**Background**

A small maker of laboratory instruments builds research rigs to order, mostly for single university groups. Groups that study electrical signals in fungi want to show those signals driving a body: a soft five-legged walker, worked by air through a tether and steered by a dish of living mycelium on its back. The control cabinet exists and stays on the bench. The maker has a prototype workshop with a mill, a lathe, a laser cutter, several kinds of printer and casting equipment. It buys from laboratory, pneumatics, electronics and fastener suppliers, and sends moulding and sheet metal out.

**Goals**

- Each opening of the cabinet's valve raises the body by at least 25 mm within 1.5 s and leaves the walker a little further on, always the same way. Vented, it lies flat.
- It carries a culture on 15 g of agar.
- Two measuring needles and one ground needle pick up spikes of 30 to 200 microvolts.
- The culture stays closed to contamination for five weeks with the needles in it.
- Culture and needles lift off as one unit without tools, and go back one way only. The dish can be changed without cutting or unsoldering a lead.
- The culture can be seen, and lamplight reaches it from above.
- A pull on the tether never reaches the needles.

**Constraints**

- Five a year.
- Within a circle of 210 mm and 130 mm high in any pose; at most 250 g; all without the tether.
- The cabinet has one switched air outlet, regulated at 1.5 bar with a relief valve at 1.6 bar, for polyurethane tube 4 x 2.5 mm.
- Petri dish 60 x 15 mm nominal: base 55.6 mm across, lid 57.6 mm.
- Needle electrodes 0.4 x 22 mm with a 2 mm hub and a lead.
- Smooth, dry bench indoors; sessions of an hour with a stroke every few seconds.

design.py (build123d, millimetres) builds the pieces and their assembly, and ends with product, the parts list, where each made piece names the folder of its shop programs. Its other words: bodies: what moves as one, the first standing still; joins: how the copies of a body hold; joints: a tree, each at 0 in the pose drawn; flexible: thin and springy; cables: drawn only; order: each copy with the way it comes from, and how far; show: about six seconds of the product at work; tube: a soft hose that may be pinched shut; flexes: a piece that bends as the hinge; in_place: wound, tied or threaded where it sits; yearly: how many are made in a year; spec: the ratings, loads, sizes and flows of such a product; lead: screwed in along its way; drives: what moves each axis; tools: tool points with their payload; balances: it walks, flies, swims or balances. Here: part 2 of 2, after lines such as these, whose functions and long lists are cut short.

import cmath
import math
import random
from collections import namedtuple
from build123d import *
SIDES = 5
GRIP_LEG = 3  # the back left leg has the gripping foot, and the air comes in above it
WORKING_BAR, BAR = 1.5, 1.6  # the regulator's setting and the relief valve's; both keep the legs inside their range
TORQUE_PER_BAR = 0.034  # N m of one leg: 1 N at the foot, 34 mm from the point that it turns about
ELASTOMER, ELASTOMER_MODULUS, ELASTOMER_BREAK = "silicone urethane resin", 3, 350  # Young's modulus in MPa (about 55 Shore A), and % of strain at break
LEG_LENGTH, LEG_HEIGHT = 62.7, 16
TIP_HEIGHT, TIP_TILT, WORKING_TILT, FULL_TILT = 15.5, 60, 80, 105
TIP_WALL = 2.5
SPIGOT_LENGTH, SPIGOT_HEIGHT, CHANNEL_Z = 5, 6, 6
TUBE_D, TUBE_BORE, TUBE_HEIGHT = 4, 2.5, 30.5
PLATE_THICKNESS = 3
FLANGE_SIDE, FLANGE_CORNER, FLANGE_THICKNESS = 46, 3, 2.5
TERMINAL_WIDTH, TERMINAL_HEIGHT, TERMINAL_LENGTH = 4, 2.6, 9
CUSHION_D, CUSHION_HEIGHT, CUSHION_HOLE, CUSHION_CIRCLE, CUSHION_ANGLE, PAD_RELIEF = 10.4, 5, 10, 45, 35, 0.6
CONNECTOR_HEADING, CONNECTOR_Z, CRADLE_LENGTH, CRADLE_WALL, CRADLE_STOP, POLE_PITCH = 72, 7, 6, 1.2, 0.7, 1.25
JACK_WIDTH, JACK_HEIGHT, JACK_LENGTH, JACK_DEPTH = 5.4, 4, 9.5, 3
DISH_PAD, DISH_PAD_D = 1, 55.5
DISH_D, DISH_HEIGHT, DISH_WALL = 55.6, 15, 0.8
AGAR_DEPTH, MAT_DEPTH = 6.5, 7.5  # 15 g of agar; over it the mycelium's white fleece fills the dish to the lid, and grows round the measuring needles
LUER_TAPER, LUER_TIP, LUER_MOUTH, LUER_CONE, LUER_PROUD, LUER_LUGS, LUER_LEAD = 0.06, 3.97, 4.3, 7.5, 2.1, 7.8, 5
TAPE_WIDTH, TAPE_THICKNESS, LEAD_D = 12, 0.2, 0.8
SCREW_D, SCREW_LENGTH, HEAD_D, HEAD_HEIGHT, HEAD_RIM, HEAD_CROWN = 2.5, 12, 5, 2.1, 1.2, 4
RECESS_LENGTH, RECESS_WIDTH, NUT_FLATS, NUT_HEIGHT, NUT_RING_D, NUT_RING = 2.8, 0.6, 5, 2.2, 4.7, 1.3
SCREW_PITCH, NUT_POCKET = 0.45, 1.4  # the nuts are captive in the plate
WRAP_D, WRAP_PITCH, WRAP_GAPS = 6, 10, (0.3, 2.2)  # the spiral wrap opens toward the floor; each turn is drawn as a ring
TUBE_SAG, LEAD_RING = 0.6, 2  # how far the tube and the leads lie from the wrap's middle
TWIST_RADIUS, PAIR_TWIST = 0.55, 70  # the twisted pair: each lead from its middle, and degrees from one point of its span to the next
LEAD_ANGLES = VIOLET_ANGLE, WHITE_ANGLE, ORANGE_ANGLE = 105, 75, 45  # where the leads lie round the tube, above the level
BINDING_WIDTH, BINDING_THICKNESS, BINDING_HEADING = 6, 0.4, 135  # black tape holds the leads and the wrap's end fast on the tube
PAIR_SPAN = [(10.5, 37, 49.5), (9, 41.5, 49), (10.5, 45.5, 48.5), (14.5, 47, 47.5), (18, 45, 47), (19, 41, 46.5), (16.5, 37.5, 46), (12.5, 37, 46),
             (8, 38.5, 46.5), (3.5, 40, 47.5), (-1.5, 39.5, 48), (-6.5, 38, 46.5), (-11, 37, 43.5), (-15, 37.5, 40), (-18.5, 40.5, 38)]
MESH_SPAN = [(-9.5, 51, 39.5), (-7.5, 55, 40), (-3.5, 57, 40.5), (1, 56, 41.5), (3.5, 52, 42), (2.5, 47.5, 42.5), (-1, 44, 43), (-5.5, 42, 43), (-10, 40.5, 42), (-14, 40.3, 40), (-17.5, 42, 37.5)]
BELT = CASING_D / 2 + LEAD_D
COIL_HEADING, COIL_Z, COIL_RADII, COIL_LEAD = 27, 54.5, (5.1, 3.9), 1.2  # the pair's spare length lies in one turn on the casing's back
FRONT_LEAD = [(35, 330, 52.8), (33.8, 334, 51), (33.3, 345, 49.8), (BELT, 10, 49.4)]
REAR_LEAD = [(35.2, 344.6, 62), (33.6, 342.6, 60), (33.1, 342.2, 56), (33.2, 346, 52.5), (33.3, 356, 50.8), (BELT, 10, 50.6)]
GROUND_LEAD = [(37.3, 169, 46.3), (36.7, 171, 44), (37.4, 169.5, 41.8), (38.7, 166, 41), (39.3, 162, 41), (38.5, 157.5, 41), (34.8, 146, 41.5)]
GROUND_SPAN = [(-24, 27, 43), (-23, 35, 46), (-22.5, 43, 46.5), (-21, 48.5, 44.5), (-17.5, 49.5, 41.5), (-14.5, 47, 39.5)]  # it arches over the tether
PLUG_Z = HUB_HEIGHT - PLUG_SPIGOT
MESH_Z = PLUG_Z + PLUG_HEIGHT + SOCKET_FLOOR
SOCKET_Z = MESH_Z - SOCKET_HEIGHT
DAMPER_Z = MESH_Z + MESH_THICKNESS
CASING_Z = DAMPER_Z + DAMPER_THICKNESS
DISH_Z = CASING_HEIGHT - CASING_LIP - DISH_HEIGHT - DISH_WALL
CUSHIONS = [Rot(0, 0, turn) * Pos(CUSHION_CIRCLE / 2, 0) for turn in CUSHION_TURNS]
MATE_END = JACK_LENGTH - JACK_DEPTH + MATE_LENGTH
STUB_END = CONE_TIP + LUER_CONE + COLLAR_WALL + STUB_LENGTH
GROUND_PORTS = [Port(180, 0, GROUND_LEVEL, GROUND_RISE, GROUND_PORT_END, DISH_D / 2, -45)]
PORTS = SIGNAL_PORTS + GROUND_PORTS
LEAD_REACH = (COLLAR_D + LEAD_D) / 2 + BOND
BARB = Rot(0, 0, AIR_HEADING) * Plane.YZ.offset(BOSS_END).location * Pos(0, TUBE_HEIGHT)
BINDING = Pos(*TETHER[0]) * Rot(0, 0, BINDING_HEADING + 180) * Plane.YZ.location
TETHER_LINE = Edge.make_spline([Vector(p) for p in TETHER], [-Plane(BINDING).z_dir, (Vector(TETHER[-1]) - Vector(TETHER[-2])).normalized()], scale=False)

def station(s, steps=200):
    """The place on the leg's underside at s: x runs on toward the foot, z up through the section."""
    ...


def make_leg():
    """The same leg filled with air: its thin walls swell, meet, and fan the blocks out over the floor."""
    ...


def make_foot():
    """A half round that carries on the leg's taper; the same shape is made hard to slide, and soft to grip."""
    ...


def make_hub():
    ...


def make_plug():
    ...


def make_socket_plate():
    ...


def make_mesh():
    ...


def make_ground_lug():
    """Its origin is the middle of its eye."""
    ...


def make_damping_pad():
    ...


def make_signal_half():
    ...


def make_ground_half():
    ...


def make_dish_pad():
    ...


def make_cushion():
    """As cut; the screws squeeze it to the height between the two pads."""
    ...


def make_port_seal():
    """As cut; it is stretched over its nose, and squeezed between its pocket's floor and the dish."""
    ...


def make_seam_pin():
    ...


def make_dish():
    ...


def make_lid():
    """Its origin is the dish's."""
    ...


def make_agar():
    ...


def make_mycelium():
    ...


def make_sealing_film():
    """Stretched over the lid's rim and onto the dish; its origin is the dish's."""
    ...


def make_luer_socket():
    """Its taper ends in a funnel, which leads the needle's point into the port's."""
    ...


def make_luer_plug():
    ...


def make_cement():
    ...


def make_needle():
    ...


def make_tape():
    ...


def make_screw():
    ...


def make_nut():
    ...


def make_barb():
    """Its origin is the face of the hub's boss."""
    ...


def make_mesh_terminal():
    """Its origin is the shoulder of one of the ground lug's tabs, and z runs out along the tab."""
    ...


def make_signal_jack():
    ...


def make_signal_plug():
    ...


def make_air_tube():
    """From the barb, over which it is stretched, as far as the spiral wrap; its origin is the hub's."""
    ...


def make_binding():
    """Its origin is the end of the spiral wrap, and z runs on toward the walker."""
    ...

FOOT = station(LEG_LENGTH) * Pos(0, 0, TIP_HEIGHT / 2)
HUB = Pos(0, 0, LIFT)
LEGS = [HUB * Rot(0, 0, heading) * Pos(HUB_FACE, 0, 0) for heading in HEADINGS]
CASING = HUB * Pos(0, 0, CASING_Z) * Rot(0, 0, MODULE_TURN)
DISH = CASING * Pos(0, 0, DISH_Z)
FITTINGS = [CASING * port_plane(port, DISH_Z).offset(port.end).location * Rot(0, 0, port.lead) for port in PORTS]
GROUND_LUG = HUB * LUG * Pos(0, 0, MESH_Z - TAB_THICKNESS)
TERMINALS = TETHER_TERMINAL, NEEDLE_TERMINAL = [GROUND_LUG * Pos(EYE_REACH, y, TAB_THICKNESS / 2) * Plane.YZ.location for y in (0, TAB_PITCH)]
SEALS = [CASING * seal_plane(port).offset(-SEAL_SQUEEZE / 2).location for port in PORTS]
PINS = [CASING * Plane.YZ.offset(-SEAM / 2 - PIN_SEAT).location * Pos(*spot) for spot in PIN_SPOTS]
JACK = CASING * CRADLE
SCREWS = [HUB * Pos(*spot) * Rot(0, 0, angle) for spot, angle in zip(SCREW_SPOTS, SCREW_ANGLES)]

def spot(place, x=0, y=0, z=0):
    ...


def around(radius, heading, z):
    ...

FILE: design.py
def cable(d, finish, points):
    """A cable on the body through these points, running at each one from the point before toward the next."""
    ways = [((p - a).normalized() + (b - p).normalized()).normalized() for a, p, b in zip(points, points[1:], points[2:])]
    ways = [(points[1] - points[0]).normalized(), *ways, (points[-1] - points[-2]).normalized()]
    return {"d": d, "finish": finish, "through": [["body", list(p), list(way)] for p, way in zip(points, ways)]}


def folded_lead(place):
    """Out of the needle's hub, and back under the tape."""
    r, z = LEAD_REACH / 2, STUB_END + 0.3
    turn = [spot(place, r - r * math.cos(a), 0, z + r * math.sin(a)) for a in map(math.radians, (0, 45, 90, 135, 180))]
    return [spot(place, 0, 0, STUB_END), *turn[1:], spot(place, LEAD_REACH, 0, STUB_END - 2), spot(place, LEAD_REACH, 0, 3), spot(place, LEAD_REACH, 0, 0.5)]


def coil(radius):
    """One turn of a lead that lies against the casing's wall, and passes outside itself at the bottom."""
    turn = [k / 8 for k in range(9)]
    return [around(BELT + COIL_LEAD * t, COIL_HEADING + math.degrees(radius * math.sin(math.tau * t) / BELT), COIL_Z - radius * math.cos(math.tau * t)) for t in turn]


def bound(angle):
    """A lead's way through the binding and the spiral wrap."""
    return [spot(HUB * BINDING * Rot(0, 0, angle), LEAD_RING, 0, BINDING_WIDTH), *beside(BUNDLE, LEAD_RING, angle)]


def pole(side, z):
    """A point on the line of one of the connector's two poles."""
    return spot(JACK, JACK_HEIGHT / 2, side * POLE_PITCH / 2, z)


def beside(line, radius=0, angle=0, twist=0):
    """Points that lie radius off a line of the hub's, at angle above the level, and twist further round at each one."""
    line, points = [spot(HUB, *p) for p in line], []
    for k, p in enumerate(line):
        along = (line[min(k + 1, len(line) - 1)] - line[max(k - 1, 0)]).normalized()
        level, a = along.cross(Vector(UP)).normalized(), math.radians(angle + twist * k)
        points.append(p + (level * math.cos(a) + level.cross(along) * math.sin(a)) * radius)
    return points


TURNS = int(TETHER_LINE.length / WRAP_PITCH)
BUNDLE = [TETHER_LINE @ (k / TURNS) for k in range(TURNS + 1)]


def wrap_turn(k):
    """Points along one turn of the spiral wrap."""
    shut, wide = WRAP_GAPS
    share = 1 - (shut + (wide - shut) * (k / TURNS) ** 4) / WRAP_PITCH
    return beside([TETHER_LINE @ ((k + share * t) / TURNS) for t in (0, 0.1, 0.5, 0.9, 1)])


def leg_pole():
    """The point of the leg about which its foot turns between lying flat and standing as drawn."""
    flat, drawn, turn = complex(LEG_LENGTH, TIP_HEIGHT / 2), complex(FOOT.position.X, FOOT.position.Z), cmath.rect(1, -math.radians(TIP_TILT))
    pole = (drawn - turn * flat) / (1 - turn)
    return pole.real, 0, pole.imag


def way(place, x=0, y=0, z=0):
    return list(spot(place, x, y, z) - spot(place))


def copies(name, count):
    return [f"{name}-{k + 1}" for k in range(count)]


BLACK, GREY, TUBE_FINISH, WRAP_FINISH, ORANGE, VIOLET = "#26252b plastic", "#7f827d rubber", "#c9c8e0 plastic", "#151517 plastic", "#f08a3c plastic", "#3d2a8c plastic"
SIDE_NAMES = ["front", "right", "back right", "back left", "left"]
BENDS, TIPS = [f"{side} leg" for side in SIDE_NAMES], [f"{side} foot" for side in SIDE_NAMES]
LEG_COPIES, FOOT_COPIES = copies("Leg", SIDES), copies("Sliding foot", SIDES - 1)
FOOT_COPIES.insert(GRIP_LEG, "Gripping foot-1")
HALVES = ["Signal half-1", "Ground half-1"]
PORT_HALVES = [HALVES[port in GROUND_PORTS] for port in PORTS]
UP, DOWN = [0, 0, 1], [0, 0, -1]
INLET, PLENUM = spot(HUB * BINDING, 0, -TUBE_SAG, 1), spot(HUB, z=CHANNEL_Z)
LAST_CHAMBERS = [spot(place * station(LEG_LENGTH - 2 * TIP_WALL), z=TIP_HEIGHT / 2) for place in LEGS]


def stroke(angle, seconds):
    return {"move": {bend: angle for bend in BENDS}, "seconds": seconds}


if __name__ == "__main__":
    leg, foot, screw, nut = make_leg(), make_foot(), make_screw(), make_nut()
    socket, plug, cement, needle, tape = make_luer_socket(), make_luer_plug(), make_cement(), make_needle(), make_tape()
    terminal, seal, cushion, pin = make_mesh_terminal(), make_port_seal(), make_cushion(), make_seam_pin()
    assembly = Compound(children=[
        HUB * make_hub(),  # Hub-1
        *[place * leg for place in LEGS],  # Leg
        *[place * FOOT * foot for k, place in enumerate(LEGS) if k != GRIP_LEG],  # Sliding foot
        LEGS[GRIP_LEG] * FOOT * foot,  # Gripping foot-1
        HUB * Pos(0, 0, PLUG_Z) * make_plug(),  # Plug-1
        HUB * Pos(0, 0, SOCKET_Z) * make_socket_plate(),  # Socket plate-1
        HUB * Pos(0, 0, MESH_Z) * make_mesh(),  # Mesh-1
        GROUND_LUG * make_ground_lug(),  # Ground lug-1
        *[place * terminal for place in TERMINALS],  # Mesh terminal
        JACK * make_signal_jack(),  # Signal jack-1
        JACK * make_signal_plug(),  # Signal plug-1
        HUB * Pos(0, 0, DAMPER_Z) * make_damping_pad(),  # Damping pad-1
        CASING * make_signal_half(),  # Signal half-1
        CASING * make_ground_half(),  # Ground half-1
        *[place * pin for place in PINS],  # Seam pin
        *[place * seal for place in SEALS],  # Port seal
        *[CASING * place * Pos(0, 0, DISH_Z - DISH_PAD - CUSHION_HEIGHT) * cushion for place in CUSHIONS],  # Cushion
        CASING * Pos(0, 0, DISH_Z - DISH_PAD) * make_dish_pad(),  # Dish pad-1
        DISH * make_dish(),  # Dish-1
        DISH * Pos(0, 0, DISH_WALL) * make_agar(),  # Agar-1
        DISH * Pos(0, 0, DISH_WALL + AGAR_DEPTH) * make_mycelium(),  # Mycelium-1
        DISH * make_lid(),  # Lid-1
        DISH * make_sealing_film(),  # Sealing film-1
        *[place * socket for place in FITTINGS],  # Luer socket
        *[place * plug for place in FITTINGS],  # Luer plug
        *[place * cement for place in FITTINGS],  # Cement
        *[place * needle for place in FITTINGS],  # Needle
        *[place * tape for place in FITTINGS],  # Tape
        *[place * Pos(0, 0, CASING_Z + FLANGE_THICKNESS) * screw for place in SCREWS],  # Screw
        *[place * Pos(0, 0, MESH_Z - PLATE_THICKNESS + NUT_POCKET) * Rot(180, 0, 0) * nut for place in SCREWS],  # Nut
        HUB * BARB * make_barb(),  # Barb-1
        HUB * make_air_tube(),  # Air tube-1
        HUB * BINDING * make_binding(),  # Binding-1
    ])

product = {
    "name": "Mycelium-controlled soft walker",
    "yearly": 5,
    "pieces": {
        "Hub": {"folder": "hub", "material": "resin", "finish": BLACK},
        "Leg": {"folder": "leg", "material": ELASTOMER, "finish": GREY},
        "Sliding foot": {"folder": "sliding_foot", "material": "resin", "finish": BLACK},
        "Gripping foot": {"folder": "gripping_foot", "material": ELASTOMER, "finish": GREY},
        "Plug": {"folder": "plug", "material": ELASTOMER, "finish": GREY},
        "Socket plate": {"folder": "socket_plate", "material": "resin", "finish": BLACK},
        "Mesh": {"bought": "woven copper wire cloth, wire 0.25 at 1 mm pitch, cut to size", "material": "copper", "finish": "copper", "grams": 3.6},
        "Damping pad": {"folder": "damping_pad", "material": "rubber", "finish": GREY},
        "Signal half": {"folder": "signal_half", "material": "resin", "finish": BLACK},
        "Ground half": {"folder": "ground_half", "material": "resin", "finish": BLACK},
        "Dish pad": {"folder": "dish_pad", "material": "rubber", "finish": GREY},
        "Cushion": {"folder": "cushion", "material": "foam", "finish": "#3a3a3c rubber"},  # closed-cell silicone sponge, about 0.07 MPa at this squeeze
        "Port seal": {"bought": "silicone tube 4.5 x 2.5, 40 Shore A, autoclavable, cut 3.5 long", "material": "silicone", "finish": "#e8e8e4 rubber", "grams": 0.045},
        "Seam pin": {"bought": "ISO2338 1x6", "finish": "stainless steel"},
        "Dish": {"bought": "Petri dish 60 x 15, pierced for the needles", "material": "PS", "finish": "clear", "grams": 4.8},
        "Lid": {"bought": "lid for a Petri dish 60 x 15, pierced for the needles", "material": "PS", "finish": "clear", "grams": 4.2},
        "Sealing film": {"bought": "laboratory sealing film, stretch tape", "material": "LDPE", "finish": "#f4f4f0 plastic", "flexible": True, "grams": 0.2},
        "Agar": {"bought": "potato dextrose agar", "material": "gel", "finish": "#2e2a22 plastic", "grams": 15},
        "Mycelium": {"bought": "king oyster mycelium culture, grown in the dish", "material": "mycelium", "finish": "#f2f2f0 plastic", "grams": 0.5},
        "Luer socket": {"bought": "female Luer lock connector, bore 1.6, ISO 80369-7", "material": "PC", "finish": "white plastic", "grams": 0.2},
        "Luer plug": {"bought": "male Luer lock connector with a pocket for 2 mm tube, ISO 80369-7", "material": "PC", "finish": "white plastic", "grams": 0.35},
        "Cement": {"bought": "dental cement, a pourable two-part resin", "material": "resin", "finish": "#c9b9b0 plastic", "grams": 0.03},
        "Needle": {"bought": "subdermal needle electrode 0.4 x 22 with lead", "material": "stainless steel 316", "finish": "stainless steel", "grams": 0.1},
        "Tape": {"bought": "masking tape 12 mm", "material": "card", "finish": "#e6d79f paint", "grams": 0.1},  # self-adhesive crepe paper
        "Screw": {"bought": "ISO7045 M2.5x12"},
        "Nut": {"bought": "DIN 985 M2.5 nylon-insert lock nut", "material": "steel", "finish": "zinc steel", "grams": 0.35,
                "threads": [{"male": False, "d": SCREW_D, "pitch": SCREW_PITCH, "from": [0, 0, 0], "to": [0, 0, NUT_HEIGHT + NUT_RING]}]},
        "Barb": {"bought": "brass hose barb for tube 4 x 2.5, plain 4 mm spigot", "material": "brass", "finish": "brass", "grams": 0.7},
        "Ground lug": {"bought": "half-hard brass twin flat tab 2.8 x 0.8, DIN 46244, with an eye for M2.5", "material": "brass", "finish": "brass", "grams": 0.55},
        "Mesh terminal": {"bought": "flat push-on receptacle 2.8 x 0.8 with detent, in a shrink sleeve, a spring clip", "material": "brass", "finish": BLACK, "grams": 0.3},
        "Signal jack": {"bought": "keyed wire-to-wire connector, 2 poles at 1.25 mm, gold contacts: pin housing", "material": "PA6", "finish": BLACK, "grams": 0.2},
        "Signal plug": {"bought": "keyed wire-to-wire connector, 2 poles at 1.25 mm, gold contacts: socket housing with friction lock", "material": "PA6", "finish": BLACK, "grams": 0.1},
        "Air tube": {"bought": "polyurethane air tube 4 x 2.5", "material": "TPU", "finish": TUBE_FINISH, "tube": TUBE_D, "grams": 0.6},  # one length with the first of the cables
        "Binding": {"bought": "black PVC adhesive tape 6 mm", "material": "PVC", "finish": WRAP_FINISH, "grams": 0.05},
    },
    "bodies": {"body": ["Hub-1"], **{tip: [foot] for tip, foot in zip(TIPS, FOOT_COPIES)}},
    "joins": [
        # Legs, feet and plug are wetted with their resin and set together before the last cure; baking bonds them with the hub into one airtight body
        *[[leg, other, "glue"] for leg, foot in zip(LEG_COPIES, FOOT_COPIES) for other in ("Hub-1", foot)],
        ["Plug-1", "Hub-1", "glue"],
        ["Barb-1", "Hub-1", "glue"],
        ["Air tube-1", "Barb-1", "press"],
        ["Ground lug-1", "Mesh-1", "solder"],
        *[[terminal, "Ground lug-1", "clamp"] for terminal in copies("Mesh terminal", 2)],
        ["Binding-1", "Air tube-1", "glue"],
        ["Air tube-1", "Socket plate-1", "press"],
        *[[pin, "Ground half-1", "glue"] for pin in copies("Seam pin", 4)],
        *[[cushion, HALVES[k // 2], "press"] for k, cushion in enumerate(copies("Cushion", 4))],
        ["Signal jack-1", "Signal half-1", "glue"],
        ["Signal plug-1", "Signal jack-1", "press"],
        *[[nut, "Socket plate-1", "glue"] for nut in copies("Nut", 4)],
        ["Sealing film-1", "Lid-1", "press"],  # it is stretched on, and clings to lid, dish and itself
        ["Socket plate-1", "Plug-1", "press"],
        *[[f"{name}-{k}", half, how] for k, half in enumerate(PORT_HALVES, 1) for name, how in (("Luer socket", "glue"), ("Port seal", "press"))],
        *[[f"Luer plug-{k}", f"Luer socket-{k}", "press"] for k in (1, 2, 3)],  # the collar's thread draws the taper in until it seizes
        *[[f"{a}-{k}", f"{b}-{k}", "glue"] for k in (1, 2, 3) for a, b in (("Cement", "Luer plug"), ("Needle", "Cement"), ("Tape", "Luer plug"))],
    ],
    # A leg bends all along its floor and has no pivot; one hinge takes its foot from lying flat to the full curl
    "joints": [
        {"name": bend, "type": "hinge", "on": "body", "moves": tip, "at": list(spot(place, *leg_pole())), "axis": way(place, y=1),
         "range": [-TIP_TILT, FULL_TILT - TIP_TILT], "flexes": leg}
        for bend, tip, place, leg in zip(BENDS, TIPS, LEGS, LEG_COPIES)
    ],
    # Each leg is its own air motor. Vented, it lies flat. Under the walker's weight its tip tilts 8 degrees at 0.6 bar, 62 at 1.3, 80 at the regulator's 1.5 and 90 at the relief valve's 1.6,
    # so a valve that stays open leaves the walker standing; lifted off the floor, a leg reaches 103. While its foot grips, the back left leg lags the others by 17 degrees.
    # The rubber is strained most at the bottom of the first deep slot, to under a quarter of what breaks it
    # The five drives share one valve and cannot move singly
    "drives": [{"joint": bend, "by": [leg, foot], "rated": TORQUE_PER_BAR * WORKING_BAR, "peak": TORQUE_PER_BAR * BAR, "speed": 90} for bend, leg, foot in zip(BENDS, LEG_COPIES, FOOT_COPIES)],
    "tools": [{"on": "Dish-1", "at": list(spot(DISH, z=DISH_WALL)), "payload_kg": 0.015}],
    "balances": True,
    # The walker has no supply of its own. Three-port valve (12 V, 0.3 A), regulator, relief valve, pressure sensor, logger and controller stand on the bench, and cutting the valve's supply vents the legs.
    # Air, 1.6 bar at most: clear tube, from the valve through the spiral wrap to the hub's barb. The binding holds leads and wrap fast on it, and it takes the tether's drag into the clip under the socket plate.
    # Signal, 30 to 200 microvolts: violet and white pair, from the measuring needles to the jack on the casing, and from its plug to the logger's differential input.
    # Ground: orange leads, from the ground needle to a terminal on one tab of the mesh's lug, and from a terminal on its other tab to the logger.
    "cables": [
        cable(TUBE_D, TUBE_FINISH, beside(BUNDLE, TUBE_SAG, 270)),
        cable(LEAD_D, VIOLET, folded_lead(FITTINGS[0]) + [around(*p) for p in FRONT_LEAD] + coil(COIL_RADII[0]) + [pole(1, -2), pole(1, 0)]),
        cable(LEAD_D, "white plastic", folded_lead(FITTINGS[1]) + [around(*p) for p in REAR_LEAD] + coil(COIL_RADII[1]) + [pole(-1, -2), pole(-1, 0)]),
        cable(LEAD_D, VIOLET, [pole(1, MATE_END), pole(1, MATE_END + 2)] + beside(PAIR_SPAN, TWIST_RADIUS, 270, PAIR_TWIST) + bound(VIOLET_ANGLE)),
        cable(LEAD_D, "white plastic", [pole(-1, MATE_END), pole(-1, MATE_END + 2)] + beside(PAIR_SPAN, TWIST_RADIUS, 90, PAIR_TWIST) + bound(WHITE_ANGLE)),
        cable(LEAD_D, ORANGE, folded_lead(FITTINGS[2]) + [around(*p) for p in GROUND_LEAD] + beside(GROUND_SPAN) + [spot(NEEDLE_TERMINAL, z=TERMINAL_LENGTH + z) for z in (1.5, 0)]),
        cable(LEAD_D, ORANGE, [spot(TETHER_TERMINAL, z=TERMINAL_LENGTH + z) for z in (0, 1.5)] + beside(MESH_SPAN) + bound(ORANGE_ANGLE)),
        *[cable(WRAP_D, WRAP_FINISH, wrap_turn(k)) for k in range(TURNS)],
    ],
    "order": [
        {"put": ["Hub-1"]},
        *[{"put": [leg], "from": way(place, x=1), "travel": 15} for leg, place in zip(LEG_COPIES, LEGS)],
        *[{"put": [foot], "from": way(place * FOOT, x=1), "travel": 10} for foot, place in zip(FOOT_COPIES, LEGS)],
        {"put": ["Barb-1"], "from": way(BARB, z=1), "travel": 20},
        {"put": ["Plug-1"], "from": UP, "travel": 20},
        {"put": ["Air tube-1"], "from": way(BARB, z=1), "travel": 25},
        {"group": "culture", "steps": [
            {"put": ["Dish-1"]},
            {"put": ["Agar-1"], "from": UP, "travel": 15},  # poured warm, and sets in the dish
            {"put": ["Mycelium-1"], "from": UP, "travel": 15},  # grows from a scrap of tissue, and over the needles once they are in
            {"put": ["Lid-1"], "from": UP, "travel": 15},
            {"put": ["Sealing film-1"], "in_place": "wound"},
        ]},
        {"group": "signal side", "steps": [
            {"put": ["Signal half-1"]},
            *[{"put": [f"Port seal-{k + 1}"], "from": way(SEALS[k], z=1), "travel": 6} for k in (0, 1)],
        ]},
        {"group": "ground side", "steps": [
            {"put": ["Ground half-1"]},
            {"put": ["Port seal-3"], "from": way(SEALS[2], z=1), "travel": 6},
            {"put": copies("Seam pin", 4), "from": way(CASING, x=1), "travel": 6},
        ]},
        {"group": "casing", "steps": [
            {"put": ["Dish pad-1"]},
            {"put": ["@culture"], "from": UP, "travel": 15},
            {"put": ["@signal side"], "from": way(CASING, x=1), "travel": 35},
            {"put": ["@ground side"], "from": way(CASING, x=-1), "travel": 35},
            {"put": copies("Cushion", 4), "from": DOWN, "travel": 8},  # pushed in until the lid meets the lip
        ]},
        *[{"group": f"electrode {k}", "steps": [
            {"put": [f"Luer plug-{k}"]},
            {"put": [f"Needle-{k}"], "from": way(place, z=1), "travel": 35},
            {"put": [f"Cement-{k}"], "in_place": "poured"},
        ]} for k, place in enumerate(FITTINGS, 1)],
        {"group": "shield", "steps": [{"put": ["Mesh-1"]}, {"put": ["Ground lug-1"], "from": DOWN, "travel": 10}]},
        {"group": "module", "steps": [
            {"put": ["Socket plate-1"]},
            {"put": copies("Nut", 4), "from": DOWN, "travel": 10},
            {"put": ["@shield"], "from": UP, "travel": 15},
            {"put": ["Damping pad-1"], "from": UP, "travel": 10},
            {"put": ["@casing"], "from": UP, "travel": 15},
            {"put": copies("Screw", 4), "from": UP, "travel": 35},
            *[{"put": [f"Luer socket-{k}"], "from": way(place, z=1), "travel": 12} for k, place in enumerate(FITTINGS, 1)],
            *[{"put": [f"@electrode {k}"], "from": way(place, z=1), "travel": 30, "lead": LUER_LEAD, "at": list(spot(place))} for k, place in enumerate(FITTINGS, 1)],
            {"put": ["Signal jack-1"], "from": way(JACK, x=1), "travel": 10},
            {"put": ["Mesh terminal-2"], "from": way(NEEDLE_TERMINAL, z=1), "travel": 8},
        ]},
        {"put": ["@module"], "from": UP, "travel": 20},
        {"put": ["Signal plug-1"], "from": way(JACK, z=1), "travel": 6},
        {"put": ["Mesh terminal-1"], "from": way(TETHER_TERMINAL, z=1), "travel": 8},
        {"put": [*copies("Tape", 3), "Binding-1"], "in_place": "wound"},
    ],
    "show": [stroke(-TIP_TILT, 1), stroke(WORKING_TILT - TIP_TILT, 1.5), stroke(-TIP_TILT, 1.5), stroke(10, 0.9), stroke(-35, 0.7), stroke(0, 0.6)],
    "spec": {
        "grams": 190,
        "loads": [{"in": copy, "bar": BAR} for copy in ("Hub-1", *LEG_COPIES)],
        # Through tube and barb to the plenum, and from there to the last chamber of each leg
        "flows": [{"of": "air", "bar": BAR, "in": list(a), "out": list(b), "bore": 1.5} for a, b in [(INLET, PLENUM), *((PLENUM, end) for end in LAST_CHAMBERS)]],
    },
}
